We supply prosthetic clinics with lower-limb components. Wearers amputated above the knee ask our clinics for a robotic prosthetic knee leg that helps them up stairs and out of chairs, and we want to sell it complete from socket adapter to foot.

1. Volume is 150 a year. Works cost is to stay under 6,500 euros each, with all tooling paid off in the first year.
2. It carries wearers up to 115 kg, 1,130 N on the foot. They will sometimes kneel on the shin.
3. The knee is driven in both directions: 75 N m peak, 19 N m continuous, 370 degrees a second.
4. It bends from straight to at least 100 degrees with a socket fitted, for sitting.
5. The socket is held by four M6 screws on a 36 mm square. Its mounting face may lie at most 65 mm above the knee axis.
6. Below, it takes our stock feet with the standard male pyramid, and the 30 mm tube system that clinics keep. In the shoe, the pyramid's base stands 145 mm above the floor; the knee axis must stand at 525 mm.
7. Clinics must be able to shorten the leg by 20 mm, and to tilt it at least 6 degrees each way at either end.
8. It goes under ordinary trousers: at most 115 mm wide and 175 mm deep at the knee and the calf.
9. Mass is at most 4.5 kg with the foot, without the shoe.
10. A charge lasts 5 hours of unbroken walking, taken as 15 W. It is recharged overnight.
11. It is worn outdoors, from -10 to 40 °C, in rain but not under water.
12. If power fails or the wearer switches off, the knee must not lock. Unloaded it must swing; under weight it must give way slowly, not drop.

---

**What the leg has to carry**

In early stance the wearer's 1,130 N passes about 60 mm behind the bent knee, which is 68 N m. At toe-off it acts about 110 mm ahead of the tube: 125 N m at the shin's lower end. Sitting back on a fully bent leg puts body weight on a lever of about 0.53 m, or 600 N m. No drive should see that, so the end stops must take it.

**A drive below the knee, not in it**

A motor and gear on the knee axis would be simplest. But a 60 mm motor, about 30 mm of gear, two 11 mm bearing seats and two 2 mm covers make 116 mm across, over the 115 allowed.

So the drive stands in the shin: a ball screw pushes a slider, and a connecting rod turns a crank on the knee head. A motor in line with the screw would be slim but long. From knee axis to foot pyramid there are 380 mm. The chosen layout leaves a tube of 109 mm, 48 of it inside the two adapter sleeves. An in-line motor, with a coupling as high as the belt room, would leave 49 mm and nothing to cut. The motor therefore stands behind the screw, in the calf, and drives it by belt.

**The crank sets the gearing**

The crank is 24 mm long, the rod 34 mm, and the slider runs 8 mm behind the knee axis. The lever is 10.7 mm with the leg straight, 26.4 mm near 73 degrees and 10.3 mm at 120. That gives speed near straight and force for rising from a chair. The stroke is 42 mm.

A 16:48 belt and a 3 mm lead turn the motor's 1.05 N m peak into 1.05 × 3 × 0.85 × 2π / 0.003 = 5.6 kN at the nut. Stance at 18 degrees, on a 14.6 mm lever, needs 68 / 0.0146 = 4.7 kN. The 12 mm screw is rated 5 kN, 9 kN static. The belt pulls 1.05 / 0.00764 = 137 N at peak, with 6.5 teeth in mesh on the small pulley.

The rod pushes sideways with up to 2 kN. Bronze slippers on the crosshead take this between stainless liners on the frame walls, so the push rods below aren't bent.

**Springs that soften and measure**

A rigid screw would take every heel strike in its balls. Four die springs therefore sit between nut and slider, two of 951 N/mm above the nut carrier and two of 314 below: 2,530 N/mm together. Straightening travel is 2.4 mm, or 6.1 kN, so the springs stay free 8% past the drive's peak; as their rates vary by up to a tenth, each set has to be measured. Bending travel is 0.8 mm, or 2 kN; beyond that, posts on the lower cage plate meet the carrier. At the drive's full 5.6 kN an edge of this plate reaches an estimated 445 MPa, close to what 7075 bears, so it is milled from 42CrMo4, tempered to a yield point of at least 650 MPa. A Hall sensor reads the travel, which gives the knee torque up to these stops.

**Frame and stops**

Two 4 mm walls of 7075, 64 mm apart, are dowelled and screwed to an upper base, a lower base and a stop bar. At 150 a year these are milled. The 10 mm knee shaft is case-hardened and runs in full-complement needle bearings of 11 kN static each.

The head's nose lands on two rubber pads when the leg is straight, and its heel on two more at 120 degrees. Under 600 N m the heel reaches metal 30 mm from the axis: 20 kN, or 10 kN per bearing. Four 6 mm dowels carry it at 20,000 / (4 × 28.3) = 177 MPa.

**Pyramids at both ends**

Neither end has room for a bought pyramid on a 36 mm square, so the pyramids are milled from 42CrMo4 with screws on 16 × 41 mm. Under the lower base a gauged aluminium plate measures the load. It is turned so that toe-off acts on the 41 mm pitch: 125 / 0.041 / 2 = 1.5 kN per screw, against 3.9 kN on the short pitch. At the upper pyramid, sitting back puts 600 / 0.016 / 2 = 18.8 kN on each M5 screw, beyond its strength; thicker screws must stand further apart, on a knee head that reaches further forward. Adapters and foot are stock items; the 30 mm tube is sawn to length.

**Battery in front, boards on the flanks**

Since the motor fills the calf, the eight-cell pack (28.8 V, 3 Ah) goes behind the shin. A 2 mm arch of 7075 spans from wall to wall before the upper cells and is meant to carry a kneeling wearer, with 1.9 mm to the cells. The driver board lies outside one wall and the control board outside the other, each under a gasketed hood open only at the bottom.

No wire crosses the knee. The one lead that moves, from the spring sensor, is a flat cable rolling in a loop of 8 mm radius.

**When the power goes**

A brake would lock the knee, which the brief forbids. The screw can be driven backwards, so the motor itself is the damper: transistors short its windings under load and release them when the leg is unloaded. A reserve cell keeps this working for some hours after the main pack is flat. Energy returned to a full pack goes into two 12 ohm resistors, 33.3² / 6 = 185 W.

**Covers without moulds**

Moulded covers would be cheaper per piece, but the shin shell's bolt recesses need slides. A tool at an assumed 30,000 euros adds 200 euros to each of the first 150 legs, for one cover. All covers are sintered in PA12 instead, and the silver ones painted. The hoods' seals and the stop pads are laser-cut from sheet.

**Assembly and service**

The lower base takes thrust bearings and guide shafts first, then the spring cage with its screw, the upper base and the crosshead. The screw's pulley has no flanges, so the belt slides on after the motor and is tensioned by moving the motor plate. The head is pinned to the rod, the walls close the frame, and sensor, boards, battery and covers follow. Tube, foot and lower cover go on last; the clinic adds the socket. Hoods and shell come off with screws; the pack is built in and comes out only after shin covers, hoods, guard, rear panel and calf housing, as its charging lead is plugged together behind the socket. The silicone in the cradle's lead windows is then cut, and renewed with the new pack.

**Check against the brief**

- Cost: not costed; quotes for 150 legs have to show that it stays under 6,500 euros. Toolless covers and stock motor, screw, adapters and foot serve it.
- 115 kg: missed by the upper pyramid's screws, the knee bearings at the bend stop (10 of 11 kN), the rod's bearings at peak drive (5.9 of 11 kN) and the ball screw's life (4.7 of 5 kN in stance); otherwise to be tested, above all at the clamped tube ends. The tube sees 125,000 / 1,372 = 91 MPa in bending at toe-off; sitting back is still to be worked out for it and the lower pyramid. Drawn-cup bearings need a threefold margin: 30 kN each at the knee, on a shaft thickened at its ends but not where the rod passes, and 18 kN each in the rod, which carries √(5.6² + 2²) = 5.9 kN. The screw's (5 / 4.7)³ = 1.2 million turns are too few; the steps walked must set a higher rating, and room for a bigger nut between the springs is to be checked. The thrust bearings carry the same 4.7 kN, so their life must be worked out too.
- Kneeling: to be tested; the guard's stress is estimated at 304 MPa.
- Peak torque: 75 N m from about 13 to 115 degrees when straightening; to be tested when bending. Missed at the ends: 60 N m straight, 58 at 120 degrees.
- Continuous torque: 19 N m straight; just missed at 120 degrees, with 18. Whether the motor holds its rated torque inside the calf at 40 °C is to be tested.
- Speed: 370 degrees a second as an average; missed from about 38 to 102 degrees, with 282 near 73. Will the buyer accept these three misses, or a larger, heavier drive, with screw and springs to match?
- Bend: 120 degrees in the joint; to be tested with a socket, as a broad one is expected to touch the calf 10 to 15 degrees sooner.
- Socket face: met, 21.5 + 33 = 54.5 of 65 mm above the axis, on the 36 mm square.
- Knee height: met within half a millimetre, 379.5 + 145 = 524.5 mm.
- Stock feet and 30 mm tubes: met, by the bought adapters.
- Shortening: met by the tube, which keeps 41 mm between the sleeves, and by the lower cover. Uncut, the cover would reach into the shoe, so two grooves inside it, 10 and 20 mm above its lower edge, guide the clinic's saw.
- Tilt: met, 7 degrees against 6; the pyramid's rim then reaches 9.7 cos 7° + 31 sin 7° = 13.4 mm, inside the receiver's 13.5.
- Knee and calf: met, at most about 102 of 115 mm wide and 155 of 175 deep.
- Mass: estimated at 3.9 kg, possibly 4.2; to be weighed.
- Running time: not shown. 86 Wh / 15 W = 5.7 hours against 5 holds for a new, warm, full pack, and this one is charged to 32.8 of 33.6 V. Its capacity at -10 °C and after ageing has to be measured; below 75 Wh it needs cells of higher capacity. Overnight charging is to be tested.
- Rain and temperature: to be tested. The linkage is open, and the battery cradle is open at its drain, so the pack comes in a waterproof sleeve with its leads sealed in. The guard leaves no room for a grommet's lip at the cradle's lead windows; they are closed with silicone once the leads are through.
- Power loss: missed under full weight, and unloaded once the reserve cell is empty; otherwise to be tested. The knee damps but never holds: under full weight it is estimated to sink from 15 to 56 degrees in 0.75 s. It needs a hydraulic damper that weight itself throttles against bending, with a bypass held open by the power so that it doesn't fight the drive; room and mass have to be worked out. Once the reserve cell is empty too, the shorted motor also brakes the unloaded knee; the damper's design must let the windings stay open then.

**The knee still drops its wearer**

The damper, the upper pyramid's stronger fixing, the larger bearings with their shaft and the ball screw of higher rating aren't in the model that follows. All of them hold up its release.

design.py (build123d, millimetres) builds the pieces and their assembly, and ends with product, the parts list, where each made piece names the folder of its shop programs. Part 1 of 4:

FILE: design.py
"""Powered prosthetic knee with a series-elastic ball screw drive, on its tube and foot.

Shank frame: origin on the knee axis, z up along the tube, x forward. The near side (-y) is the outer side of a right leg.
"""
import functools
import math

from build123d import *


KNEE_AT = (57.5, 0, 521)  # the knee shaft lies under the ear of the shell, 31 above the side bolt
LEAN, FLEXION, FULL_FLEXION, TOE_OUT = 8, 32, 120, 7

# Slider and crank
CRANK_R, CRANK_START = 24, 37  # radius; degrees behind the shank's axis with the leg straight
ROD_L, ROD_W, ROD_WEB, EYE_R = 34, 10, 8, 9.5
DRIVE_X = -8  # ball screw, slider and tube share this axis
SHAFT_D, SHAFT_HALF, PIN_D = 10, 35.5, 10  # all run in HN1010
WASHER_D, WASHER_T, WASHER_PLAY = 18, 1, 0.05  # thrust washers, which also close the greased bearings
PIN_HALF, PIN_PLAY, PIN_THREAD_L = 24.7, 0.01, 8
PRESS, LIGHT_PRESS, SLIP, LEAD_IN = 0.03, 0.02, 0.03, 0.3
PITCH = {3: 0.5, 4: 0.7, 5: 0.8, 6: 1, 8: 1.25}
CLEAR = {3: 3.4, 4: 4.5, 5: 5.5, 6: 6.6}

# Knee head
HEAD_HALF, HUB_R, LUG_R, HEAD_TOP, HEAD_CHIN, HEAD_NOSE = 24.9, 11, 9.5, 21.5, 2, 34
NOSE_R, NOSE_BREAK, HEAD_FILLET, HEAD_POCKET = 3, 9, 5.5, 12
HEEL_X, HEEL_L = 3.5, 30  # the face that meets the flexion pads, as it lies at full flexion
ROD_SLOT, EAR_SLOT, SLOT_FLOOR = 12.2, 25, 1.5
CAP_D, CAP_T = 18, 2.5

# Prosthetic pyramid on its dome, as 30 mm modular adapters take it
PYRAMID_X, PLATE_L, PLATE_W, PLATE_T = 13, 34, 54, 4
PYRAMID_SCREWS, SPIGOT_D, SPIGOT_L = (16, 41), 18, 1.5
DOME_R, DOME_FOOT_R, NECK_Z, PYRAMID_TOP, PYRAMID_W, PYRAMID_SLOPE, PYRAMID_R, ROOT_R = 20, 16, 10, 23, 16.5, 14, 9.7, 4
SET_Z, SET_L, RECEIVER_MOUTH_R, RECEIVER_LIP_R, RECEIVER_ROOM_R, COLLAR_R = 18.5, 12, 13.5, 12, 13.5, 22  # room to tilt 7 degrees
COLLAR_TOP, CONE_TOP, SLEEVE_TOP, TUBE_SEAT, SLEEVE_D = 28, 36.5, 53.5, 29.5, 34
TUBE_D, TUBE_WALL, TUBE_L = 30, 2.5, 109  # 30 mm prosthetic pylon
FOOT_SCREWS_TURN = 135

# Frame
WALL_IN, WALL_OUT, KNEE_BOSS_IN, KNEE_BOSS_R = 32, 36, 26, 9.5
NEAR_BOSS_H, FAR_BOSS_H, KNEE_BORE_L = 2.5, 1, 11  # the near bearing lies in a blind bore; the far one's boss takes a seal
WALL_OUTLINE = [(-20, 7), (-8, 15), (10, 15), (21, 3), (32, 3), (32, -11), (21, -14), (21, -150), (11, -180), (11, -203.5), (-50.5, -203.5), (-50.5, -85), (-56, -72), (-40, -30)]
GROMMET_AT = (-42.2, -84.2)
RIB_IN, RIB_W, RIB_TOP, TRACK_PLAY, LINER_T, LINER_L, BOND_LINE = 29, 4, -12, 0.2, 1, 62.5, 0.1  # the slippers' track
WALL_POCKET, SPRING_WAY, WALL_POCKET_DEPTH = (-10.5, -142, 41, 42), (-8, -110, 14, 60), 2
BOLT_AT, BOLT_BOSS_R, BOLT_BOSS_OUT, BOLT_SEAT, BOLT_HEAD_D, BOLT_HEAD_T, BOLT_L = (-3, -31), 7, 40.5, 43.5, 13, 2, 11
BOLT_KEY, BOLT_KEY_DEPTH = 3, 2.5
STOP_REAR, STOP_FRONT, STOP_T, STOP_CHAMFER, STOP_X = 14.5, 32, 10, 1.5, 23.5  # the shelf under the head's nose
WEB_FRONT, WEB_TOP, WEB_UNDER, WEB_HALF, WEB_RELIEF, HEEL_PAD_Z, HEEL_POCKET = 19.5, -11.5, -41, 28.5, 3.6, -20, 2.5  # the web before its heel
WEB_POCKET, WEB_POCKET_Z, WEB_POCKET_DEPTH = (32, 18), -25, 6
STOP_SCREWS, STOP_DOWELS, WEB_SCREW, WEB_DOWELS = [(19.5, -4.5)], [(27, -4.5)], (15, -16.5), [(13.5, -24.5), (13.5, -35)]
WEB_DOWEL_D, WEB_DOWEL_L, WEB_DOWEL_DEPTH = 6, 16, 12.2
BUMPER_L, BUMPER_W, BUMPER_R, BUMPER_T, BUMPER_POCKET, BUMPER_Y = 22, 14, 3, 3, 2, 13.5
UPPER_TOP, UPPER_T, UPPER_L, UPPER_SCREWS, UPPER_DOWELS = -75.5, 8, 55.5, (-20, 20), (-11, 11)
UPPER_POCKETS, UPPER_POCKET_D, UPPER_POCKET_DEPTH = (30, 26), 15, 6
DECK_TOP, DECK_T, BASE_DEPTH, BASE_REAR, BASE_FRONT, ARM_REAR, LIP_FRONT = -180, 5, 23.5, -42, 30, -54, 42
BELT_WAY, BOSS_R, BOSS_H, THRUST_D, THRUST_W, THRUST_LIP_D, NUT_WELL_D, NUT_WELL_DEPTH = 42, 14.2, 14.3, 26, 8, 22.5, 14, 10
LIP_RELIEF, SCREW_WAY_D = 0.5, 15  # the boss's lip runs on over the inner ring without touching it
BASE_SCREWS, BASE_DOWELS = [(-32, -10), (-8, -18), (12, -8.5)], [(-17, -17), (13, -17)]
DOWEL_D, DOWEL_L = 4, 10
THRUST_PROUD = 0.1  # so that the retainer bears on the matched rings, not on the deck
RETAINER_L, RETAINER_W, RETAINER_T, RETAINER_HOLE_D, RETAINER_SCREWS, RETAINER_SINK = 51, 34, 4, 22.5, (30, 22), 0.5
SENSOR_L, SENSOR_W, SENSOR_T, SENSOR_SCREWS, SENSOR_PAD, SENSOR_RELIEF, WEB_L, WEB_T, WEB_ROOT_R = 62, 62, 8, (50, 50), 23, 0.5, 7.5, 5, 1.5
SENSOR_TURN, GAUGE_LEAD_WAY = 90, 6  # pad and webs run fore and aft, so that toe-off acts on the long pitch of the pyramid's screws
GAUGE, GAUGE_Y = (4.4, 9, 0.6), 21  # the front pair and the rear pair are each wired in parallel, so that a sideways moment cancels

# Series-elastic cage
GUIDE_X, GUIDE_D, GUIDE_PLAY, GUIDE_BUSH_D, GUIDE_BUSH_L, GUIDE_L, GUIDE_WAY_D, CARRIER_BUSH_D, CARRIER_BUSH_SEAT, CARRIER_BUSH_TAIL = 22, 5, 0.07, 7, 5, 106.5, 5.6, 8.5, 7, 15
PUSH_Y, PUSH_D, PUSH_L, PUSH_WAY_D, TIE_D, STUD_L, TAIL_L, PUSH_KEY, PUSH_KEY_DEPTH = 22.6, 8, 52, 8.6, 6, 17, 9, 3, 3
WIPER_D, WIPER_T = 14, 3.5
CROSS_DROP, CROSS_T, CROSS_W, CROSS_HALF, EAR_R, EAR_T, EAR_INNER_R, EAR_OUTER_R = 10.2, 8, 20, 28.8, 8.5, 6, 1.5, 3
SLIPPER_T, SLIPPER_TOP, SLIPPER_DOWELS, SLIPPER_DOWEL_DEPTH = 3, 4, 13, 7.5  # its top stays clear of the knee bearing's boss with the nose's pads flat
CAGE_T, LOWER_CAGE_T, CAGE_HOLE_D, LOWER_HOLE_D, GUIDE_LUG_R, CAGE_SPACER_D = 5, 4, 24, 29.2, 5.5, 7.8
POSTS, POST_D = (18, 33.5), 4.5  # on the lower cage plate, one before and one behind each lower spring
CARRIER_T, CARRIER_RIB, CARRIER_ROOT_R, CARRIER_RIB_HALF = 6.5, 5.5, 3, 8.5  # the ribs run before and behind the ball nut
CARRIER_SHOULDER_R = 5  # four shoulders carry the ribs on past the middle of the springs; the spring board is screwed to one
SPRING_FREE, SPRING_COILS = 20, 4  # die springs, each pair preloaded to 1.55 kN and squeezed 16% at its stop
SPRING_D, SPRING_BORE, SPRING_WIRE, SPRING_RATE, SPRING_FITTED, SPRING_TRAVEL = 22, 11, 3.4, 951, 19.2, 2.4  # the upper pair straightens the knee
LOWER_SPRING_D, LOWER_BORE, LOWER_WIRE, LOWER_RATE, LOWER_FITTED, LOWER_TRAVEL = 16, 8, 2.8, 314, 17.5, 0.8  # the lower pair bends it
SLEEVE_FLANGE, SPRING_SLEEVE_D = 0.8, 10.8
SCREW_D, LEAD, SCREW_JOURNAL, SCREW_END_D, NUT_D, NUT_L, NUT_FLANGE_D, NUT_FLATS, NUT_FLANGE_T, NUT_PCD = 12, 3, 10, 6, 22, 26, 35, 24, 5, 28.5
TOP_BEARING_D, TOP_BEARING_W = 13, 5  # 686
SPRING_MAGNET_AT, SPRING_MAGNET = (-15, 12), (5, 5)
KNEE_MAGNET, MAGNET_SEAT = (6, 2.5), 0.5  # it stands clear of the steel, which would short its field
FLEX_Y, FLEX_T, FLEX_X, LOOP_R, LOOP_Z = 26.3, 0.3, -39.5, 8, -138  # the spring sensor's flat cable: its moving leg, and its loop's middle with the leg straight
SHOE_DROP, SHOE_R, FLEX_WAY, FLEX_GUIDE_T, FLEX_GUIDE_SPAN, FLEX_GUIDE_SCREWS = 10, 2.4, 6, 2, (-163, -116), [(-46.5, -120), (-46.5, -131)]

# Motor and belt
BELT_PITCH, BELT_W, MOTOR_TEETH, SCREW_TEETH, BELT_Z = 3, 12, 16, 48, -196.4  # 6.5 teeth mesh; the rated stance pulls 83 N
BELT_CENTRES, BELT_BACK, BELT_ROOM = 53.28, 0.8, 1  # for a stock belt of 69 teeth
PULLEY_FACE, PULLEY_FLANGE, PULLEY_HUB, PULLEY_HUB_D, PULLEY_PIN = 13, 1.2, 7, 13, (2, 12)
SCREW_HUB_D, NUT_RECESS_D, NUT_RECESS, LOCK_NUT_T, LOCK_NUT_FLATS = 16, 22, 5.5, 5, 14
KEY_W, KEY_L, KEY_SEAT, KEY_Z = 3, 8, 1.8, -191.5  # DIN 6885
MOTOR_D, MOTOR_L, MOTOR_PILOT_D, MOTOR_PCD, MOTOR_SHAFT_D, MOTOR_SHAFT_L = 48, 60, 16, 28, 8, 27
ROTOR_D, MOTOR_PLATE_T, MOTOR_PLATE_R, MOTOR_PLATE_SCREWS, TENSION_SLOT = 22, 3, 20, (-38, 26), 3

# Boards and battery
SPACER_L, SPACER_D, SHORT_SPACER_L, BOARD_T, SMALL_BOARD_T, THERMAL_PAD_T, THERMAL_PAD_Y = 3, 5, 2, 1.6, 1, 3.5, 13.5
BOARD_AT, BOARD_W, BOARD_H = (-17, -133), 48, 88
BOARD_HOLES = [(19.5, 39.5), (19.5, -39.5), (-19.5, -39.5), (-19.5, 39.5)]  # forward and up from its middle
ANGLE_BOARD, ANGLE_HOLES, ENCODER_SEAL = (-21.5, 10, -19, 10), [(-17, -3.5), (-3, -14.5)], (19, 14.5, 1.5)
SPRING_BOARD, SPRING_HOLES = (-28.5, -11.7, 7, 31.2), [(-24.3, 11.2), (-16.7, 19.7)]
BATTERY_PLUG_X, MOTOR_PLUG_X, LINK_PLUG_X, ENCODER_PLUG_X = -8.8, -24.35, -17, -11.3  # on the boards' top and bottom edges
RESERVE_PLUG_Z, POWER_PLUG_Z, HALL_PLUG_Z, STOP_PLUG_Z, SPRING_PLUG_Z, GAUGE_PLUG_Z, ANGLE_LEAD_Z = -103.5, -113, -128, -140, -150, -161, -13  # on their rear edges
RESISTOR_SCREWS, RESISTOR, RESISTOR_HOLE, RESISTOR_PLUG = [(-41, -122), (-41, -160)], (16, 21, 5), 5.3, (-8, -150.5)  # TO-247; their plug is on the driver board's back
HOOD_REAR, HOOD_FRONT, HOOD_TOP, HOOD_UNDER, HOOD_CORNER, HOOD_R = -50.4, 10.2, -62, -187, 12, 4
HOOD_CROWN, HOOD_WALL, HOOD_SKIN, HOOD_PLAY, HOOD_SLIT = [(45, HOOD_UNDER), (47.5, -172), (47.5, -150), (47, -120), (47, -79), (44.4, HOOD_TOP)], 2.2, 0.9, 0.4, 2.6
HOOD_SCREWS, HOOD_EAR_R, HOOD_EAR_T, GASKET_T, GASKET_FITTED = [(-30, -58), (14, -135), (-31, -191)], 4, 2.2, 1.5, 1
SOUNDER_AT, SOUND_PORT_D, VENT_D, VENT_T = (-26.5, -104.5), 5, 9, 0.3
LEAD_D, LEAD_PITCH, LEAD_Y, LEAD_SEAL, SEAL_SQUEEZE = 2.6, 5, 39.6, (12, 7, 3), 0.6
CELL_D, TIER_H, PACK_X, PACK_TOP = 18.5, 67, 31.5, -13
CRADLE_WALL, CRADLE_PLAY, CRADLE_SCREWS, LID_T, LID_SCREWS = 1.2, 0.3, [(15, -46), (15, -110)], 2.5, (45, 24)
CRADLE_WINDOW, RAIN_STRIP = (54, -74), (8, 38, 1.5)  # the guard has room to give before the front cells
INSERT_D, INSERT_L, LEAD_X, LEAD_Z, LEAD_WINDOW = 4, 4, 34, -55, (8, 12)
RESERVE_X, RESERVE = -46.85, (20, 31.5, 6)
GUARD_T, GUARD_R, GUARD_BEND, GUARD_REAR, GUARD_FRONT, GUARD_CORNER_X = 2, 12, 30, 10.5, 58.6, 23.4
GUARD_SPAN, GUARD_SCREW, GUARD_NOTCH_R = (-74, -12.3), (15, -69), 3
GUARD_LINER_T, GUARD_LINER_REAR = 0.8, 51
GUARD_NOTCHES = [(5, 19, -61, -49), (20, 30.5, -21, -5)]  # from an x on the flange so far along the flank, between two heights: for the leads, and for the lid's bosses

# Needle bearings, push button and grommet, as sold
NEEDLE_BORE, NEEDLE_OD, NEEDLE_L, NEEDLE_D, NEEDLES, CUP_WALL = 10, 14, 10, 1.5, 23, 0.5  # HN1010
BUTTON_BARREL = 12  # barrel thread, major diameter
BUTTON_HEAD = 14  # head diameter
BUTTON_HEAD_H = 1.5  # head height
BUTTON_BUTTON = 9  # button diameter
BUTTON_RAISE = 0.3  # how far the button stands above the head
BUTTON_TRAVEL = 1.5  # button travel
BUTTON_THREAD_L = 12  # threaded length behind the panel's front
BUTTON_DEPTH = 18  # depth behind the panel's front, without the tabs
BUTTON_TABS = [[-2.5, 0], [2.5, 0]]  # tabs' places, x and y
BUTTON_TAB_L = 5  # tab length
BUTTON_NUT = 14  # nut across flats
BUTTON_PANEL = 2  # panel thickness for which the nut is drawn
GROMMET_SLOT = (14, 9)  # oval hole in the panel, which the plugs pass
GROMMET_LINING = 0.8  # rubber between panel and cable
GROMMET_LIP = 1.2  # how far the flanges reach over the panel
GROMMET_F = 1  # flange thickness, each side

# Skin. A row is: height, rear, widest place, front, half width, fullness (2 is an ellipse).
COVER_WALL, SEAM_GAP = 2, 0.8
# The shin's rows are open behind: height, widest place, front, half width, fullness, and how far the sides have curled in at CURL_RUN behind the widest place
SHIN = [(35, 6, 57, 41, 2.3, 2), (-15, -2, 64.5, 45.7, 2.3, 2.5), (-55, -12, 64.5, 48.8, 2.25, 1.4), (-95, -18, 62.5, 50.6, 2.2, 0.7), (-135, -25, 55.5, 50.9, 2.25, 1), (-175, -30, 47.5, 50.2, 2.3, 1),
        (-215, -32, 41, 44.6, 2.2, 1), (-255, -21, 36, 34, 2.2, 1), (-295, -12, 33, 26, 2.2, 1), (-335, -8, 32, 25, 2.2, 1), (-375, -8, 33, 27, 2.2, 1)]
SHIN_REAR, CURL_RUN, BOLT_PAD_R, DIMPLE_BLEND = -72, 40, 14, 4.5
LIP_PLAY, LIP_T, LIP_H, COVER_DROP = 2, 1.5, 4, 7  # the lower cover tilts with the tube and slides down until the seam is clear
SAW_LINES, SAW_EDGE, SAW_GROOVE_W, SAW_GROOVE_DEPTH = (10, 20), [(-44, -338.6), (75, -388.7)], 1, 0.5  # so far above the lower cover's edge, for a shortened leg
SHELL_EAR = [(-57, -191), (-59.5, -166), (-60.3, -142), (-56.7, -92), (-47.7, -55), (-40.8, -33), (-27, 1), (-19.3, 13), (-6, 21.5), (11, 19), (35, 8.5), (57, -3), (75, -14)]
SEAM_FRONT = (75, -198)
COVER_EDGE = [(-55, -199), (-48, -207.5), (-38, -227), (-30, -262), (-28, -293), (-27.5, -317), (-20.5, -338), (-5, -355), (14, -365), (40, -373)]
CALF = [(-70, -83, -45, -5, 42, 2.8), (-105, -87, -45, -5, 43, 2.8), (-140, -90, -45, -5, 44.5, 2.8), (-175, -88.5, -45, -5, 44, 2.8), (-210, -82, -45, -5, 43, 2.8)]
CHIN_X, CHIN_R, CHIN_SLOPE = -30, 42, 40  # the cone under the calf
CALF_FRONT, CALF_FLOOR, ROOF_AT, ROOF_SLOPE, ROOF_T = -51, -207, (-55, -72), 20, 5
SCOOP = [(-44, -94), (-75, -99), (-77.5, -130), (-75, -171), (-44, -175)]
SCOOP_FLOOR, SCOOP_TURN, SCOOP_BLEND = (-56, 38), 16, 4
BAND_TOP, BAND_BOTTOM, BAND_T, BAND_FRONT = [(-50, -72.5), (-67, -77.5), (-80, -83), (-94, -97)], [(-50, -91), (-67, -90), (-80, -92.5), (-94, -110)], 3.2, -52
CALF_LUG, CALF_SCREWS, SHELL_TAB_X, SHELF_W, SHELF_T = (-38, -71.5), (-57, 28), 29, 14, 2
APRON_FRONT, APRON_T = -31.5, 1.8  # the roof runs on over the upper base
BUTTON_AT, POWER_AT, SOCKET_AT = (-15, 20), (-15, -20), (-19, 1)  # sunk in the calf's roof
SOCKET_WELL_D, PLUG_TAB, PLUG_TETHER, PLUG_STUD_D = 11, 11.5, 11, 2.5
PANEL_TOP, PANEL_L, PANEL_T, PANEL_SCREWS = (-41, -33), 41, 5, (8, 32)
PANEL_DIP_W, PANEL_DIP = 50, 15  # the socket adapter sinks into it at full flexion
FIN = [(-295, -46, -25, 0, 22, 2.2), (-333, -54, -25, 0, 23, 2.2), (-371, -63, -25, 0, 25, 2.2)]
FIN_WALL, FIN_SHELF_T, FIN_TIP, FIN_NOTCH = 2.4, 7, (-34.5, -298), (-58, -334)
FIN_EDGE = [(-34.5, -320), (-35.5, -339), (-40, -349.5), (-48, -358), (-56, -363.5), (-68, -370)]
CLAMP_R, CLAMP_H, CLAMP_SCREW_X, CLAMP_LUG, CLAMP_SLIT, CLAMP_FILLET, CLAMP_BREAK = 20.5, 17, 22, 27.5, 2, 3.2, 1
CLAMP_EAR, CLAMP_LUGS, COVER_SCREWS = (-2, 3, 28.8), (-13, 13), (25.7, 12.5)
ANKLE_LUGS, FIN_ARM, FIN_SCREWS = (-16, 10), -39, [(-29.5, 5.5), (-35.5, 5.5)]

# Shoe and foot, standing on the floor
SOLE = [(-3, -67, 95, 192, 44, 2.9), (17, -77, 95, 198, 48, 2.9), (37, -82, 95, 198, 48, 2.9), (57, -81, 95, 197, 48, 2.9), (77, -78, 95, 196, 47, 2.9)]
WELT_LINE, TREAD_LINE = [(-90, 72), (-74, 70), (-52, 38), (0, 20), (72, 10), (127, 27), (150, 9), (206, 29)], [(206, 23), (160, 0), (20, 0), (-58, 5), (-90, 20)]
INSOLE_Z, LEATHER_T, FOOT_WALL, SOCK_T = 17, 3, 5, 2.5
QUARTER = [(6, -65, 25, 66, 39, 2.5), (35, -74, 25, 90, 41, 2.5), (62, -73, 18, 98, 41, 2.5), (89, -70, 5, 82, 39, 2.4), (116, -67, -5, 58, 37, 2.3), (143, -64, -12, 36, 35, 2.3)]
COUNTER = [(z, rear - 1.5, mid, front + 25, half + 1.5, n) for z, rear, mid, front, half, n in QUARTER[:5]]
COLLAR_LINE = [(-80, 116), (-62, 116), (-50, 122), (-31, 131), (-5, 139), (16, 141), (34, 137), (60, 128)]
COUNTER_LINE = [(-90, 106), (-60, 105), (-43, 68), (5, 54), (14, 8), (-90, 8)]
VAMP = [(30, 6, 24, 78, 38, 2.4), (65, 5, 22, 76, 42, 2.4), (100, 5, 22, 68, 45, 2.4), (130, 6, 22, 60, 44, 2.4), (158, 10, 25, 55, 40, 2.4), (180, 15, 28, 51, 31, 2.4), (193, 20, 30, 44, 19, 2.4), (198, 26, 31, 36, 7, 2.4)]
FOOT_SHELL = [(-60, 30, 48, 70, 8, 2.4), (-54, 21, 45, 92, 17, 2.4), (-35, 16, 42, 100, 25, 2.4), (0, 16, 38, 100, 30, 2.4), (40, 16, 34, 82, 32, 2.4), (80, 16, 30, 62, 36, 2.4), (120, 16, 28, 54, 38, 2.4), (155, 18, 30, 48, 32, 2.4), (176, 24, 32, 42, 16, 2.4)]
SOCK = [(60, -40, -5, 40, 24, 2.6), (100, -36, -5, 32, 26, 2.6), (140, -32, -4, 27, 26, 2.6), (148, -29, -4, 23, 23, 2.6)]
KEEL_X, KEEL_TOP, KEEL_R, KEEL_TOE, KEEL_HEEL, KEEL_T, KEEL_W = -15, 136, 80, 150, -44, 6, 30
LACES = [[(38, -8, 131), (49, -5, 137), (64, -6, 137), (66, -9, 125), (58, -10, 119), (48, -10, 121)], [(36, -14, 132), (44, -22, 134), (49, -31, 116), (49, -36, 96), (50, -39, 80)],
         [(39, -13, 127), (48, -15, 132), (55, -16, 126), (52, -16, 113)]]
LACE_R, SEAM_R, BEAD_W, BEAD_H = 2, 1.3, 3, 1.2
SHOE_SEAMS = [[(55, -20, 109), (74, -24, 86), (85, -29, 69), (87, -36, 56), (79, -42, 42), (62, -41, 22), (54, -37, 14)],  # the quarter's flap
              [(80, -41, 16), (99, -44.5, 25), (120, -43.5, 32), (136, -43, 25), (146, -38, 15)]]  # the strip beside the toes


def wrist_z(flexion):
    """Height of the wrist pin at that knee angle."""
    angle = math.radians(CRANK_START + flexion)
    return CRANK_R * math.cos(angle) - math.sqrt(ROD_L**2 - (CRANK_R * math.sin(angle) + DRIVE_X) ** 2)


CRANK_AT = (-CRANK_R * math.sin(math.radians(CRANK_START)), CRANK_R * math.cos(math.radians(CRANK_START)))
DOME_Z = PLATE_T - math.sqrt(DOME_R**2 - DOME_FOOT_R**2)
MOUTH_Z = DOME_Z + math.sqrt(DOME_R**2 - RECEIVER_MOUTH_R**2)
CAGE_TOP = wrist_z(0) - CROSS_DROP - CROSS_T - PUSH_L
SPRING_ROOM = SPRING_FITTED + SLEEVE_FLANGE
CAGE_ROOM = SPRING_ROOM + CARRIER_T + LOWER_FITTED
CAGE_H = CAGE_T + CAGE_ROOM + LOWER_CAGE_T
STOP_TOP, WEB_REAR = HEAD_CHIN - BUMPER_T + BUMPER_POCKET, HEEL_X + BUMPER_T - HEEL_POCKET
TRACK_HALF = (CROSS_W + TRACK_PLAY) / 2
DECK_UNDER, BASE_UNDER = DECK_TOP - DECK_T, DECK_TOP - BASE_DEPTH
THRUST_UNDER = DECK_UNDER - THRUST_PROUD
THRUST_TOP = THRUST_UNDER + 2 * THRUST_W
NUT_SEAT_Z = BELT_Z - PULLEY_FACE / 2 + NUT_RECESS
PULLEY_PIN_Z = PULLEY_FACE / 2 + PULLEY_FLANGE + PULLEY_HUB / 2
MOTOR_X = DRIVE_X - BELT_CENTRES
FOOT_PYRAMID_Z = BASE_UNDER - SENSOR_T - 2 * TUBE_SEAT - TUBE_L
TUBE_CLAMP_Z = BASE_UNDER - SENSOR_T - SLEEVE_TOP
ANKLE_CLAMP_Z = FOOT_PYRAMID_Z + CONE_TOP
NUT_SCREWS = [(NUT_PCD / 2 * math.cos(math.radians(a)), NUT_PCD / 2 * math.sin(math.radians(a))) for a in (30, 150, 210, 330)]
MOTOR_SCREWS = [(MOTOR_PCD / 2 * math.cos(math.radians(a)), MOTOR_PCD / 2 * math.sin(math.radians(a))) for a in (45, 135, 225, 315)]
GUIDES, PUSH_RODS = [(-GUIDE_X, 0), (GUIDE_X, 0)], [(0, -PUSH_Y), (0, PUSH_Y)]
SLIPPER_HOLES = [(side * SLIPPER_DOWELS / 2, -CROSS_DROP - CROSS_T / 2) for side in (-1, 1)]
WRIST_HALF, WRIST_SEAT_D = ROD_SLOT / 2 + EAR_T, PIN_D - PIN_PLAY - PRESS
ROOF = Plane((ROOF_AT[0], 0, ROOF_AT[1])).rotated((0, -ROOF_SLOPE, 0))
PANEL_SLOPE = math.degrees(math.atan2(WALL_OUTLINE[-1][0] - WALL_OUTLINE[-2][0], WALL_OUTLINE[-1][1] - WALL_OUTLINE[-2][1]))
PANEL = Pos(PANEL_TOP[0], 0, PANEL_TOP[1]) * Rot(0, PANEL_SLOPE, 0)
PANEL_HOLES = [((PANEL * Pos(PANEL_T, 0, -down)).position.X, (PANEL * Pos(PANEL_T, 0, -down)).position.Z) for down in PANEL_SCREWS]
WALL_SCREWS = [*((DRIVE_X + x, DECK_TOP + z) for x, z in BASE_SCREWS), *((DRIVE_X + x, UPPER_TOP - UPPER_T / 2) for x in UPPER_SCREWS), *STOP_SCREWS]
WALL_DOWELS = [*((DRIVE_X + x, DECK_TOP + z) for x, z in BASE_DOWELS), *((DRIVE_X + x, UPPER_TOP - UPPER_T / 2) for x in UPPER_DOWELS), *STOP_DOWELS]
WALL_BOARD_HOLES = [(BOARD_AT[0] + x, BOARD_AT[1] + z) for x, z in BOARD_HOLES]
WALL_TAPS = [*WALL_BOARD_HOLES, *HOOD_SCREWS, GUARD_SCREW]
SCREW_PITCH_R, MOTOR_PITCH_R = (teeth * BELT_PITCH / (2 * math.pi) for teeth in (SCREW_TEETH, MOTOR_TEETH))
GAUGE_X, WEB_DEPTH = (SENSOR_PAD + WEB_L) / 2, (SENSOR_T - WEB_T) / 2
SHANK = Pos(KNEE_AT) * Rot(0, LEAN, 0)
ANKLE = SHANK * Pos(DRIVE_X, 0, FOOT_PYRAMID_Z) * Rot(0, 0, FOOT_SCREWS_TURN)
FOOT = Rot(0, 0, -TOE_OUT)
LOW, HIGH = (Align.CENTER, Align.CENTER, Align.MIN), (Align.CENTER, Align.CENTER, Align.MAX)
SIDES = (-1, 1)


def corners(length, width):
    return [(i * length / 2, j * width / 2) for i in SIDES for j in SIDES]


def facing(point, way):
    """A place at the point whose z axis looks that way."""
    return Plane(origin=point, z_dir=way).location


def on_side(side, y, points):
    """Places on a face that looks sideways, from (x, z) points."""
    return [facing((x, side * y, z), (0, side, 0)) for x, z in points]


def tapped(size, depth):
    """A blind thread below z = 0, with its core hole two pitches deeper."""
    with BuildPart(mode=Mode.PRIVATE) as hole:
        Cylinder(size / 2, depth, align=HIGH)
        Cylinder((size - PITCH[size]) / 2, depth + 2 * PITCH[size], align=HIGH)
    return hole.part


def sunk_hole(size, depth, deeper=0.0):
    """A hole for an ISO 10642 countersunk screw below z = 0."""
    with BuildPart(mode=Mode.PRIVATE) as hole:
        Cylinder(CLEAR[size] / 2, depth, align=HIGH)
        Cone(size / 2, 1.12 * size + deeper, 0.62 * size + deeper, align=HIGH)
    return hole.part


def seat(diameter, depth):
    """A reamed or bored seat with its lead-in below z = 0."""
    with BuildPart(mode=Mode.PRIVATE) as hole:
        Cylinder(diameter / 2, depth, align=HIGH)
        Cone(diameter / 2, diameter / 2 + LEAD_IN, LEAD_IN, align=HIGH)
    return hole.part


def key_socket(across, depth):
    """A broached hexagon below z = 0, with the point of its pilot drill."""
    with BuildPart(mode=Mode.PRIVATE) as hole:
        with BuildSketch():
            RegularPolygon(across / 2, 6, major_radius=False)
        extrude(amount=-depth)
        with Locations((0, 0, -depth)):
            Cone(0, across / 2, 0.3 * across, align=HIGH)
    return hole.part


def cut(tool, places):
    with Locations(*places):
        add(tool, mode=Mode.SUBTRACT)


def hull(circles):
    """The face that a band round the circles, listed anticlockwise as (centre, radius), encloses."""
    runs = []
    for (a, ra), (b, rb) in zip(circles, circles[1:] + circles[:1]):
        turn = math.atan2(b[1] - a[1], b[0] - a[0]) - math.acos((ra - rb) / math.dist(a, b))
        out = Vector(math.cos(turn), math.sin(turn))
        runs.append((Vector(a) + out * ra, Vector(b) + out * rb))
    edges = []
    for (start, end), (following, _) in zip(runs, runs[1:] + runs[:1]):
        edges += [Edge.make_line(start, end), Edge.make_tangent_arc(end, end - start, following)]
    return Face(Wire(edges))


def skin(rows, inset=0.0, at=Plane.XY):
    """A smooth solid through rounded sections, less the inset all round."""
    sections = []
    for z, rear, mid, front, half, n in rows:
        points = []
        for k in range(24):
            c, s = -math.cos(k * math.pi / 12), math.sin(k * math.pi / 12)
            r = (abs(c) ** n + abs(s) ** n) ** (-1 / n)
            points.append(at.from_local_coords((mid + ((front - mid if c > 0 else mid - rear) - inset) * r * c, (half - inset) * r * s, z)))
        sections.append(Wire([Edge.make_spline(points, periodic=True, parameters=list(range(25)))]))
    return Solid.make_loft(sections)


@functools.cache
def shin(inset=0.0):
    """A smooth solid through U sections, less the inset."""
    sections = []
    for z, mid, front, half, n, curl in SHIN:
        side = [(mid - run, half - inset - curl * (run / CURL_RUN) ** 2) for run in ((mid - SHIN_REAR) * k / 3 for k in (3, 2, 1))]
        for k in range(6):
            c, s = math.sin(k * math.pi / 12), math.cos(k * math.pi / 12)
            r = (c**n + s**n) ** (-1 / n)
            side.append((mid + (front - mid - inset) * r * c, (half - inset) * r * s))
        side = [(x, y, z) for x, y in side]
        points = [*side, (front - inset, 0, z), *((x, -y, z) for x, y, z in side[::-1])]
        sections.append(Wire([Edge.make_spline(points, parameters=list(range(len(points)))), Edge.make_line(points[-1], points[0])]))
    return Solid.make_loft(sections)


@functools.cache
def calf(inset=0.0):
    return skin(CALF, inset)


def through(curves, corner_points=(), half=80):
    """A side outline drawn right through the leg: smooth curves joined by straight lines."""
    with BuildPart(mode=Mode.PRIVATE) as prism:
        with BuildSketch(Plane.XZ):
            with BuildLine():
                runs = [*curves, *([p] for p in corner_points)]
                for run, following in zip(runs, runs[1:] + runs[:1]):
                    if len(run) > 1:
                        Spline(*run)
                    Line(run[-1], following[0])
            make_face()
        extrude(amount=half, both=True)
    return prism.part


def rounded_through(points, radius, half=80):
    """The same from straight lines with rounded corners."""
    with BuildPart(mode=Mode.PRIVATE) as prism:
        with BuildSketch(Plane.XZ) as outline:
            Polygon(*points, align=None)
            fillet(outline.vertices().filter_by(lambda v: -90 < v.X < 206), radius)
        extrude(amount=half, both=True)
    return prism.part


def block(x0, x1, y0, y1, z0, z1):
    return Solid.make_box(abs(x1 - x0), abs(y1 - y0), abs(z1 - z0), Plane((min(x0, x1), min(y0, y1), min(z0, z1))))


def dimple():
    """The recess and hole for a side bolt, with its seat on z = 0."""
    floor, edge = BOLT_BOSS_OUT - BOLT_SEAT, BOLT_HEAD_D / 2 + 0.4
    with BuildPart(mode=Mode.PRIVATE) as recess:
        with BuildSketch(Plane.XZ):
            with BuildLine():
                rim = edge + DIMPLE_BLEND
                Polyline((rim, DIMPLE_BLEND), (rim, 10), (0, 10), (0, floor), (CLEAR[5] / 2, floor), (CLEAR[5] / 2, 0), (edge, 0))
                RadiusArc((edge, 0), (rim, DIMPLE_BLEND), 1.3 * DIMPLE_BLEND)
            make_face()
        revolve(axis=Axis.Z)
    return recess.part


def shell_fittings():
    """Pads behind the recesses, and the shelf under the lower base."""
    with BuildPart(mode=Mode.PRIVATE) as fittings:
        with Locations(*[place for side in SIDES for place in on_side(side, BOLT_BOSS_OUT, [BOLT_AT])]):
            Cone(BOLT_BOSS_R + 1, BOLT_PAD_R, 8, align=LOW)
        add(block(SHELL_TAB_X - 5, SHELL_TAB_X + 20, -SHELF_W / 2, SHELF_W / 2, DECK_UNDER - SHELF_T, DECK_UNDER))
        add(shin(COVER_WALL / 2), mode=Mode.INTERSECT)
    return fittings.part


def make_shin_shell():
    with BuildPart() as shell:
        add(shin())
        add(shin(COVER_WALL), mode=Mode.SUBTRACT)
        add(through([SHELL_EAR], [SEAM_FRONT]), mode=Mode.INTERSECT)
        add(shell_fittings())
        cut(dimple(), [place for side in SIDES for place in on_side(side, BOLT_SEAT, [BOLT_AT])])
        with Locations((SHELL_TAB_X, 0, DECK_UNDER)):
            Cylinder(CLEAR[3] / 2, 4 * SHELF_T, mode=Mode.SUBTRACT)
    return shell.part


def make_lower_cover():
    seam_rear, seam_front = [(x, z - SEAM_GAP) for x, z in (SHELL_EAR[0], SEAM_FRONT)]
    def strip(low, high):
        return through([], [(-44, seam_rear[1] + low), (-44, seam_rear[1] + high), (seam_front[0], seam_front[1] + high), (seam_front[0], seam_front[1] + low)])
    with BuildPart() as lip:  # closes the seam from behind and touches nothing
        add(shin(COVER_WALL + LIP_PLAY))
        add(strip(-3, LIP_H), mode=Mode.INTERSECT)
        add(shin(COVER_WALL / 2) & strip(-4, -2))
        add(shin(COVER_WALL + LIP_PLAY + LIP_T), mode=Mode.SUBTRACT)
        add(block(-8, 26, -60, 60, -220, -180), mode=Mode.SUBTRACT)  # clear of the frame's corners
    screw_z = TUBE_CLAMP_Z + COVER_SCREWS[1]
    with BuildPart() as bosses:
        for side in SIDES:
            add(block(DRIVE_X + CLAMP_EAR[1], 30, side * (COVER_SCREWS[0] - 3.5), side * 40, screw_z - 4.5, screw_z + 4.5))
        add(shin(COVER_WALL / 2), mode=Mode.INTERSECT)
    with BuildPart() as cover:
        add(shin())
        add(shin(COVER_WALL), mode=Mode.SUBTRACT)
        add(through([COVER_EDGE], [(seam_front[0], COVER_EDGE[-1][1]), seam_front, seam_rear]), mode=Mode.INTERSECT)
        add(lip.part)
        add(bosses.part)
        with Locations(*[facing((DRIVE_X + CLAMP_EAR[1], side * COVER_SCREWS[0], screw_z), (1, 0, 0)) for side in SIDES]):
            Cylinder(INSERT_D / 2, INSERT_L + 1, align=LOW, mode=Mode.SUBTRACT)
        for rise in SAW_LINES:  # grooves inside, which guide the clinic's saw
            groove = through([], [(x, z + rise) for x, z in SAW_EDGE] + [(x, z + rise + SAW_GROOVE_W) for x, z in SAW_EDGE[::-1]])
            add(shin(COVER_WALL - SAW_GROOVE_DEPTH) & groove, mode=Mode.SUBTRACT)
    return cover.part


def scoop(side, grow=0.0):
    """The finger recess in a side of the calf."""
    with BuildPart(mode=Mode.PRIVATE) as recess:
        with BuildSketch(Plane.XZ) as outline:
            with BuildLine():
                ThreePointArc(*SCOOP[1:4])
                Polyline(SCOOP[3], SCOOP[4], SCOOP[0], SCOOP[1])
            make_face()
            fillet(outline.vertices().sort_by(Axis.X)[:2], 7)
            if grow:
                offset(amount=grow, kind=Kind.INTERSECTION)
        extrude(amount=-side * 60)
        floor = Plane((SCOOP_FLOOR[0], side * (SCOOP_FLOOR[1] - grow), 0), z_dir=(-math.sin(math.radians(SCOOP_TURN)), side * math.cos(math.radians(SCOOP_TURN)), 0))
        split(bisect_by=floor)
        fillet(recess.faces().filter_by(floor)[0].edges().sort_by(Axis.X)[:-1], SCOOP_BLEND + grow)
    return recess.part


def make_calf_housing():
    def trim(inset, roof):
        """What lies between the roof and the cone underneath."""
        radius = CHIN_R - inset * math.tan(math.radians(45 - CHIN_SLOPE / 2))
        with BuildPart(mode=Mode.PRIVATE) as solid:
            with Locations((CHIN_X, 0, CALF_FLOOR + inset)):
                Cone(radius, radius + 150 * math.tan(math.radians(CHIN_SLOPE)), 150, align=LOW)
            split(bisect_by=ROOF.offset(-roof), keep=Keep.BOTTOM)
            for side in SIDES:
                add(scoop(side, inset), mode=Mode.SUBTRACT)
        return solid.part
    with BuildPart() as room:
        add(trim(COVER_WALL, ROOF_T))
        with Locations(*[(CALF_SCREWS[0], side * CALF_SCREWS[1], DECK_UNDER) for side in SIDES]):
            Cylinder(5, 30, align=HIGH, mode=Mode.SUBTRACT)
        add(calf(COVER_WALL), mode=Mode.INTERSECT)
    with BuildPart() as outside:
        add(trim(0, 0))
        add(block(CALF_FRONT, 150, -170, 170, -220, 0), mode=Mode.SUBTRACT)
        add(block(WALL_OUTLINE[-2][0] - 1, 10, -WALL_OUT - 0.3, WALL_OUT + 0.3, SCOOP[0][1] + 1, 0), mode=Mode.SUBTRACT)
        with Locations(*[facing((CALF_SCREWS[0], side * CALF_SCREWS[1], DECK_UNDER - 11), (0, 0, -1)) for side in SIDES]):
            Cylinder(CLEAR[3] / 2, 12, align=HIGH, mode=Mode.SUBTRACT)
            Cylinder(3.3, 15, align=LOW, mode=Mode.SUBTRACT)
        for place, hole, head in ((BUTTON_AT, 12.2, 15), (POWER_AT, 12.2, 15), (SOCKET_AT, 8.2, SOCKET_WELL_D)):
            with Locations(ROOF.location * Pos(place)):
                CounterBoreHole(hole / 2, head / 2, ROOF_T - COVER_WALL, ROOF_T + 0.5)
        with BuildSketch(ROOF):  # the dust plug's groove drains to the rear
            with Locations(SOCKET_AT):
                SlotCenterToCenter(2 * PLUG_TETHER, SOCKET_WELL_D - 2)
        extrude(amount=COVER_WALL - ROOF_T, mode=Mode.SUBTRACT)
        with Locations(ROOF.location * Pos(SOCKET_AT) * Pos(PLUG_TETHER, 0)):
            Hole(PLUG_STUD_D / 2, ROOF_T + 0.5)
    with BuildPart() as tabs:  # one guards the belt from below; the apron sheds rain over the motor and carries the reserve cell
        add(block(CALF_FRONT - 2, DRIVE_X - SENSOR_L / 2 - 0.5, -BELT_WAY / 2 - 5, BELT_WAY / 2 + 5, CALF_FLOOR, CALF_FLOOR + COVER_WALL))
        add(block(WALL_OUTLINE[-2][0] - 3, APRON_FRONT, -WALL_IN + 0.2, WALL_IN - 0.2, UPPER_TOP, UPPER_TOP + APRON_T))
        with Locations((RESERVE_X - 0.75, 0, UPPER_TOP)):
            Box(RESERVE[0] + 1.5, RESERVE[1] + 3, RESERVE[2] + 1.8, align=HIGH)
        for side in SIDES:
            add(block(CALF_LUG[0] - 4, CALF_LUG[0] + 4, side * (WALL_IN - 7), side * WALL_IN, UPPER_TOP, CALF_LUG[1] + 4))
            with Locations(*on_side(side, WALL_IN, [CALF_LUG])):
                Cylinder(INSERT_D / 2, INSERT_L + 1.5, align=HIGH, mode=Mode.SUBTRACT)
    with BuildPart() as housing:
        add(calf())
        add(room.part, mode=Mode.SUBTRACT)
        add(outside.part, mode=Mode.INTERSECT)
        add(tabs.part)
        with Locations((RESERVE_X, 0, UPPER_TOP)):
            Box(RESERVE[0] + 0.6, RESERVE[1] + 0.6, RESERVE[2] + 0.6, align=HIGH, mode=Mode.SUBTRACT)
        add(block(RESERVE_X, APRON_FRONT, 0, RESERVE[1] / 2 + 2, UPPER_TOP - 5.5, UPPER_TOP - 2.5), mode=Mode.SUBTRACT)  # for its lead
    return housing.part


def make_calf_band():
    with BuildPart() as band:
        add(calf(-BAND_T))
        add(calf(-0.2), mode=Mode.SUBTRACT)
        add(through([BAND_TOP, BAND_BOTTOM[::-1]]), mode=Mode.INTERSECT)
        add(block(BAND_FRONT, 10, -60, 60, -120, 0), mode=Mode.SUBTRACT)
    return band.part


def make_rear_panel():
    with BuildPart() as panel:
        Box(PANEL_T, 2 * WALL_IN, PANEL_L, align=(Align.MIN, Align.CENTER, Align.MAX))
        with Locations(*[(PANEL_T, side * (WALL_IN - 3.5), -down) for side in SIDES for down in PANEL_SCREWS]):
            Cylinder(4, 7, rotation=(90, 0, 0))
        with BuildSketch(Plane.YZ):
            with Locations((0, -PANEL_DIP - 5)):
                RectangleRounded(PANEL_DIP_W, PANEL_L, 10, align=(Align.CENTER, Align.MAX))
        extrude(amount=PANEL_T - COVER_WALL, taper=25, mode=Mode.SUBTRACT)
        with BuildSketch(Plane.YZ):
            RectangleRounded(PANEL_DIP_W, 2 * PANEL_DIP, 6)
        extrude(amount=PANEL_T, mode=Mode.SUBTRACT)
        with Locations(*[place for side in SIDES for place in on_side(side, WALL_IN, [(PANEL_T, -down) for down in PANEL_SCREWS])]):
            Cylinder(INSERT_D / 2, INSERT_L + 1.5, align=HIGH, mode=Mode.SUBTRACT)
    return panel.part


def make_heel_fin():
    with BuildPart() as shelf:  # from wall to wall, with a tongue for the screws
        add(block(-70, FIN_EDGE[2][0] - 1, -25, 25, ANKLE_CLAMP_Z - FIN_SHELF_T, ANKLE_CLAMP_Z))
        add(block(-70, FIN_TIP[0] + 1, -4, 12, ANKLE_CLAMP_Z - FIN_SHELF_T, ANKLE_CLAMP_Z))
        add(skin(FIN, FIN_WALL / 2), mode=Mode.INTERSECT)
    with BuildPart() as fin:
        add(skin(FIN))
        add(skin(FIN, FIN_WALL), mode=Mode.SUBTRACT)
        add(through([FIN_EDGE], [(FIN_EDGE[-1][0], FIN_NOTCH[1]), FIN_NOTCH, (FIN_TIP[0] - 1, FIN_TIP[1]), FIN_TIP]), mode=Mode.INTERSECT)
        add(shelf.part)
        with Locations(*[(DRIVE_X + x, y, ANKLE_CLAMP_Z) for x, y in FIN_SCREWS]):
            Cylinder(CLEAR[3] / 2, FIN_SHELF_T, align=HIGH, mode=Mode.SUBTRACT)
    return fin.part


# The wearer's shoe and the passive foot in it
ALONG_FOOT = Plane((0, 0, 0), x_dir=(0, 0, 1), z_dir=(1, 0, 0))


def shoe_room():
    """Takes the room for the foot out of the part in hand."""
    add(skin(QUARTER, LEATHER_T) & block(-90, 120, -60, 60, INSOLE_Z, 150), mode=Mode.SUBTRACT)
    add(skin(VAMP[:-1], LEATHER_T, ALONG_FOOT) & block(40, 188, -60, 60, INSOLE_Z, 150), mode=Mode.SUBTRACT)


def make_shoe_sole():
    with BuildPart() as sole:
        add(skin(SOLE) & rounded_through(WELT_LINE + TREAD_LINE, 22))
        high, low = (rounded_through([(x - down / 2 * (-90 < x < 20), z - down) for x, z in WELT_LINE + [(206, -10), (-90, -10)]], 22) for down in (0.5, BEAD_W))
        add(skin(SOLE, -BEAD_H) & (high - low))  # the welt's bead
        shoe_room()
    return sole.part

def make_shoe_upper():
    with BuildPart() as upper:
        add(skin(QUARTER))
        add(skin(COUNTER) & rounded_through(COUNTER_LINE, 12))
        add(skin(QUARTER, -BEAD_H) & through([[(x, z - BEAD_W) for x, z in COLLAR_LINE]], [(120, 150), (-90, 150)]))  # binding
        add(through([COLLAR_LINE], [(120, 128), (120, 0), (-90, 0)]), mode=Mode.INTERSECT)
        add(skin(VAMP, at=ALONG_FOOT))
        seams = [[(x, side * y, z) for x, y, z in seam] for seam in SHOE_SEAMS for side in SIDES]
        for cord in LACES + seams:
            with BuildLine() as run:
                Spline(*cord)
            with BuildSketch(Plane(run.line @ 0, z_dir=run.line % 0)):
                Circle(LACE_R if cord in LACES else SEAM_R)
            sweep(path=run.line)
        add(rounded_through(WELT_LINE + [(206, -10), (-90, -10)], 22), mode=Mode.SUBTRACT)
        shoe_room()
    return upper.part


def make_foot_keel():
    """The toe spring rises to the ankle; the heel spring lies under it."""
    floor = INSOLE_Z + FOOT_WALL
    knuckle = (KEEL_X + KEEL_R, floor + KEEL_T + KEEL_R)
    with BuildPart() as keel:
        with BuildSketch(Plane.XZ):
            with Locations(knuckle):
                Circle(KEEL_R)
                Circle(KEEL_R - KEEL_T, mode=Mode.SUBTRACT)
                Rectangle(KEEL_R, KEEL_R, align=Align.MAX, mode=Mode.INTERSECT)
            for corner, length, height in (((KEEL_X, knuckle[1]), KEEL_T, KEEL_TOP - knuckle[1]), ((knuckle[0], floor + KEEL_T), KEEL_TOE - knuckle[0], KEEL_T), ((KEEL_HEEL, floor), knuckle[0] + 40 - KEEL_HEEL, KEEL_T)):
                with Locations(corner):
                    Rectangle(length, height, align=Align.MIN)
            with Locations((knuckle[0] - 20, floor + KEEL_T)):  # rubber wedge between the two
                Rectangle(20, KEEL_T / 2, align=Align.MIN)
        extrude(amount=KEEL_W / 2, both=True)
    return keel.part


def make_foot_shell():
    """The hollow cosmetic shell, with the sock drawn up over the ankle."""
    with BuildPart() as room:
        add(skin(FOOT_SHELL[1:-1], FOOT_WALL, ALONG_FOOT))
        add(skin(SOCK, SOCK_T))
        add(block(-50, 160, -50, 50, INSOLE_Z + FOOT_WALL, SOCK[-1][0] - SOCK_T), mode=Mode.INTERSECT)
        add(block(KEEL_HEEL - 0.5, KEEL_TOE + 0.5, -KEEL_W / 2 - 0.5, KEEL_W / 2 + 0.5, INSOLE_Z + FOOT_WALL, INSOLE_Z + FOOT_WALL + 2 * KEEL_T))
        with Locations(FOOT.inverse() * ANKLE):
            Cylinder(18, 30)
    with BuildPart() as shell:
        add(skin(FOOT_SHELL, at=ALONG_FOOT))
        add(skin(SOCK))
        add(block(-100, 200, -50, 50, 0, INSOLE_Z), mode=Mode.SUBTRACT)
        add(room.part, mode=Mode.SUBTRACT)
    return shell.part


# Knee head and linkage
def make_knee_head():
    """Its nose lands on the pads with the leg straight, and its heel at full flexion."""
    bent = math.radians(FULL_FLEXION)
    root, heel = [((HEEL_X - NOSE_R) * math.cos(bent) - down * math.sin(bent), (NOSE_R - HEEL_X) * math.sin(bent) - down * math.cos(bent)) for down in (HUB_R - NOSE_R, HEEL_L)]
    seat_rear, seat_front = PYRAMID_X - PLATE_L / 2 - 0.5, PYRAMID_X + PLATE_L / 2
    with BuildPart() as head:
        with BuildSketch(Plane.XZ) as outline:
            Circle(HUB_R)
            add(hull([(root, NOSE_R), (CRANK_AT, LUG_R), (heel, NOSE_R)]))
            Polygon((0, HEAD_CHIN), (HEAD_NOSE, HEAD_CHIN), (HEAD_NOSE, HEAD_TOP - NOSE_BREAK), (seat_front, HEAD_TOP), (CRANK_AT[0], HEAD_TOP), align=None)
            fillet([v for v in outline.vertices() if abs(math.hypot(v.X, v.Y) - HUB_R) < 0.01 and v.Y > 0.01 or abs(v.Y - HEAD_TOP) < 0.01 and v.X < 0], HEAD_FILLET)
            fillet(outline.vertices().filter_by(lambda v: abs(v.X - HEAD_NOSE) < 0.01), NOSE_R)
            Polygon((seat_rear, HEAD_TOP), (seat_front, HEAD_TOP), (seat_front, 40), (seat_rear, 40), align=None, mode=Mode.SUBTRACT)
        extrude(amount=HEAD_HALF, both=True)
        with BuildSketch(Plane.YZ.offset(SLOT_FLOOR)):
            Rectangle(ROD_SLOT, 80)
            RectangleRounded(EAR_SLOT, 30, 4.5, align=(Align.CENTER, Align.MAX))
        extrude(amount=-2 * CRANK_R, mode=Mode.SUBTRACT)
        for side in SIDES:
            cut(seat(SHAFT_D - PRESS, HEAD_HALF), on_side(side, HEAD_HALF, [(0, 0)]))
            cut(seat(PIN_D, HEAD_HALF), on_side(side, HEAD_HALF, [CRANK_AT]))
        cut(seat(SPIGOT_D, HEAD_POCKET), [(PYRAMID_X, 0, HEAD_TOP)])
        cut(tapped(5, 9.6), [(PYRAMID_X + x, y, HEAD_TOP) for x, y in corners(*PYRAMID_SCREWS)])
    return head.part


def make_pyramid():
    """The usual male pyramid on its dome. Its faces run into a round root."""
    neck = PYRAMID_W / 2 - (PYRAMID_TOP - NECK_Z) * math.tan(math.radians(PYRAMID_SLOPE))
    with BuildPart() as pyramid:
        with BuildSketch():
            RectangleRounded(PLATE_L, PLATE_W, 3)
        extrude(amount=PLATE_T)
        Cylinder((SPIGOT_D - 2 * SLIP) / 2, SPIGOT_L, align=HIGH)
        with BuildSketch(Plane.XZ):
            with BuildLine():
                top = (PYRAMID_R, DOME_Z + math.sqrt(DOME_R**2 - PYRAMID_R**2))
                RadiusArc((DOME_FOOT_R, PLATE_T), top, -DOME_R)
                Polyline(top, (PYRAMID_R, PYRAMID_TOP), (0, PYRAMID_TOP), (0, PLATE_T), (DOME_FOOT_R, PLATE_T))
            make_face()
        revolve(axis=Axis.Z)
        for k in range(4):
            with BuildSketch(Plane.XZ.rotated((0, 0, 90 * k))) as face:
                Polygon((neck, NECK_Z), (DOME_R, NECK_Z), (DOME_R, PYRAMID_TOP), (PYRAMID_W / 2, PYRAMID_TOP), align=None)
                fillet(face.vertices().sort_by(Axis.X)[0], ROOT_R)
            extrude(amount=DOME_R, both=True, mode=Mode.SUBTRACT)
        cut(sunk_hole(5, PLATE_T), [(x, y, PLATE_T) for x, y in corners(*PYRAMID_SCREWS)])
    return pyramid.part


def make_knee_shaft():
    pocket = KNEE_MAGNET[0] / 2 + 0.05
    with BuildPart() as shaft:
        Cylinder(SHAFT_D / 2, 2 * SHAFT_HALF)
        chamfer(shaft.edges().filter_by(GeomType.CIRCLE), 0.5)
        with Locations((0, 0, SHAFT_HALF)):
            Hole(pocket, MAGNET_SEAT)
        with Locations((0, 0, SHAFT_HALF - MAGNET_SEAT)):  # point of the drill
            Cone(0, pocket, 0.6 * pocket, align=HIGH, mode=Mode.SUBTRACT)
    return shaft.part


def make_crank_pin():
    with BuildPart() as pin:
        Cylinder((PIN_D - PIN_PLAY) / 2, 2 * PIN_HALF)
        chamfer(pin.edges().filter_by(GeomType.CIRCLE), 0.5)
        cut(tapped(3, PIN_THREAD_L), [facing((0, 0, side * PIN_HALF), (0, 0, side)) for side in SIDES])
    return pin.part


def make_wrist_pin():
    with BuildPart() as pin:
        Cylinder((PIN_D - PIN_PLAY) / 2, 2 * WRIST_HALF)
        chamfer(pin.edges().filter_by(GeomType.CIRCLE), 0.5)
    return pin.part


def make_pin_cap():
    with BuildPart() as cap:
        Cylinder(CAP_D / 2, CAP_T, align=LOW)
        chamfer(cap.edges().filter_by(GeomType.CIRCLE).sort_by(Axis.Z)[-1], 0.5)
        with Locations((0, 0, CAP_T)):
            CounterBoreHole(CLEAR[3] / 2, 3.25, 1)
    return cap.part


def make_connecting_rod():
    with BuildPart() as rod:
        with BuildSketch() as outline:
            with Locations((0, 0), (ROD_L, 0)):
                Circle(EYE_R)
            Rectangle(ROD_L, ROD_WEB, align=(Align.MIN, Align.CENTER))
            fillet([v for v in outline.vertices() if abs(abs(v.Y) - ROD_WEB / 2) < 0.01], 6)
        extrude(amount=-ROD_W)
        cut(seat(NEEDLE_OD - LIGHT_PRESS, ROD_W), [(0, 0), (ROD_L, 0)])
    return rod.part


def make_crosshead():
    """Its origin is the wrist pin."""
    with BuildPart() as crosshead:
        with BuildSketch(Plane.XY.offset(-CROSS_DROP)):
            RectangleRounded(CROSS_W - 0.6, 2 * CROSS_HALF, 0.5)  # clear of the track
            with Locations(*PUSH_RODS):
                Circle(TIE_D / 2 + 0.05, mode=Mode.SUBTRACT)
        extrude(amount=-CROSS_T)
        for side in SIDES:
            with BuildSketch(Plane.XZ.offset(side * ROD_SLOT / 2)):
                Circle(EAR_R)
                Rectangle(2 * EAR_R, CROSS_DROP, align=(Align.CENTER, Align.MAX))
            extrude(amount=side * EAR_T)
        with BuildSketch(Plane.YZ):  # round roots
            for y, radius in ((ROD_SLOT / 2, -EAR_INNER_R), (WRIST_HALF, EAR_OUTER_R)):
                with Locations((y + radius / 2, abs(radius) / 2 - CROSS_DROP)):
                    Rectangle(abs(radius), abs(radius))
                with Locations((y + radius, abs(radius) - CROSS_DROP)):
                    Circle(abs(radius), mode=Mode.SUBTRACT)
            mirror(about=Plane.YZ)
        extrude(amount=EAR_R, both=True)
        with Locations(*on_side(1, WRIST_HALF, [(0, 0)])):
            add(seat(WRIST_SEAT_D, 2 * WRIST_HALF), mode=Mode.SUBTRACT)
        for side in SIDES:
            cut(seat(DOWEL_D - LIGHT_PRESS, SLIPPER_DOWEL_DEPTH), on_side(side, CROSS_HALF, SLIPPER_HOLES))
    return crosshead.part


def make_slipper():
    """Runs greased between the liners, and reaches past the wrist pin, so that the rod's side thrust of 2 kN doesn't bend the push rods."""
    with BuildPart() as slipper:
        with BuildSketch():
            with Locations((0, SLIPPER_TOP)):
                RectangleRounded(CROSS_W, SLIPPER_TOP + CROSS_DROP + CROSS_T, 0.5, align=(Align.CENTER, Align.MAX))
        extrude(amount=-SLIPPER_T)
        cut(seat(DOWEL_D + SLIP, SLIPPER_T), SLIPPER_HOLES)  # retaining compound fills the play
    return slipper.part


def make_track_liner():
    """Hard strip on a rib's flank: the slipper never touches the wall's aluminium with its load."""
    with BuildPart() as liner:
        Box(LINER_L, WALL_IN - RIB_IN, LINER_T, align=LOW)
    return liner.part


def make_push_rod():
    """Its origin is the shoulder on the upper cage plate. A key in its top holds it while the nuts are tightened."""
    tail = CAGE_H + TAIL_L
    with BuildPart() as rod:
        with BuildSketch(Plane.XZ):
            big, small = (PUSH_D - SLIP) / 2, TIE_D / 2
            Polygon((0, -tail), (small - 0.7, -tail), (small, -tail + 0.7), (small, 0), (big - 0.2, 0), (big, 0.2), (big, PUSH_L - 0.2), (big - 0.2, PUSH_L), (small, PUSH_L),
                    (small, PUSH_L + STUD_L - 0.7), (small - 0.7, PUSH_L + STUD_L), (0, PUSH_L + STUD_L), align=None)
        revolve(axis=Axis.Z)
        cut(key_socket(PUSH_KEY, PUSH_KEY_DEPTH), [(0, 0, PUSH_L + STUD_L)])
    return rod.part


def cage_lugs(spring_d):
    return [((GUIDE_X, 0), GUIDE_LUG_R), ((0, PUSH_Y), spring_d / 2), ((-GUIDE_X, 0), GUIDE_LUG_R), ((0, -PUSH_Y), spring_d / 2)]


def cage_plate(spring_d, hole_d, thickness):
    with BuildPart(mode=Mode.PRIVATE) as plate:
        with BuildSketch():
            add(hull(cage_lugs(spring_d)))
            Circle(hole_d / 2, mode=Mode.SUBTRACT)
            with Locations(*PUSH_RODS):
                Circle(TIE_D / 2 + 0.05, mode=Mode.SUBTRACT)
        extrude(amount=-thickness)
    return plate.part


def make_cage_plate():
    """Its two bushes and the slippers are the slide's only guides."""
    with BuildPart() as plate:
        add(cage_plate(SPRING_D, CAGE_HOLE_D, CAGE_T))
        cut(seat(GUIDE_BUSH_D, CAGE_T), GUIDES)
        with Locations((-SPRING_MAGNET_AT[0], SPRING_MAGNET_AT[1], 0)):
            Hole(SPRING_MAGNET[0] / 2 + 0.05, 2)
    return plate.part


def make_lower_cage_plate():
    """Hangs on the push rods, clear of the guide shafts, and sinks over the thrust bearings' boss at full flexion.
    Its four posts meet the carrier at overload, close to the rods."""
    with BuildPart() as plate:
        add(cage_plate(LOWER_SPRING_D, LOWER_HOLE_D, LOWER_CAGE_T))
        with Locations(*GUIDES):
            Hole(GUIDE_WAY_D / 2)
        with Locations(*[(x, y, -LOWER_CAGE_T) for x, y in corners(*POSTS)]):
            Cylinder(POST_D / 2, LOWER_FITTED - LOWER_TRAVEL, align=HIGH)
    return plate.part


def make_cage_spacer():
    """The rod's nut clamps both plates on it, which sets the springs' preload and travel."""
    with BuildPart() as spacer:
        Cylinder(CAGE_SPACER_D / 2, CAGE_ROOM, align=LOW)
        Hole(TIE_D / 2 + 0.05)
    return spacer.part
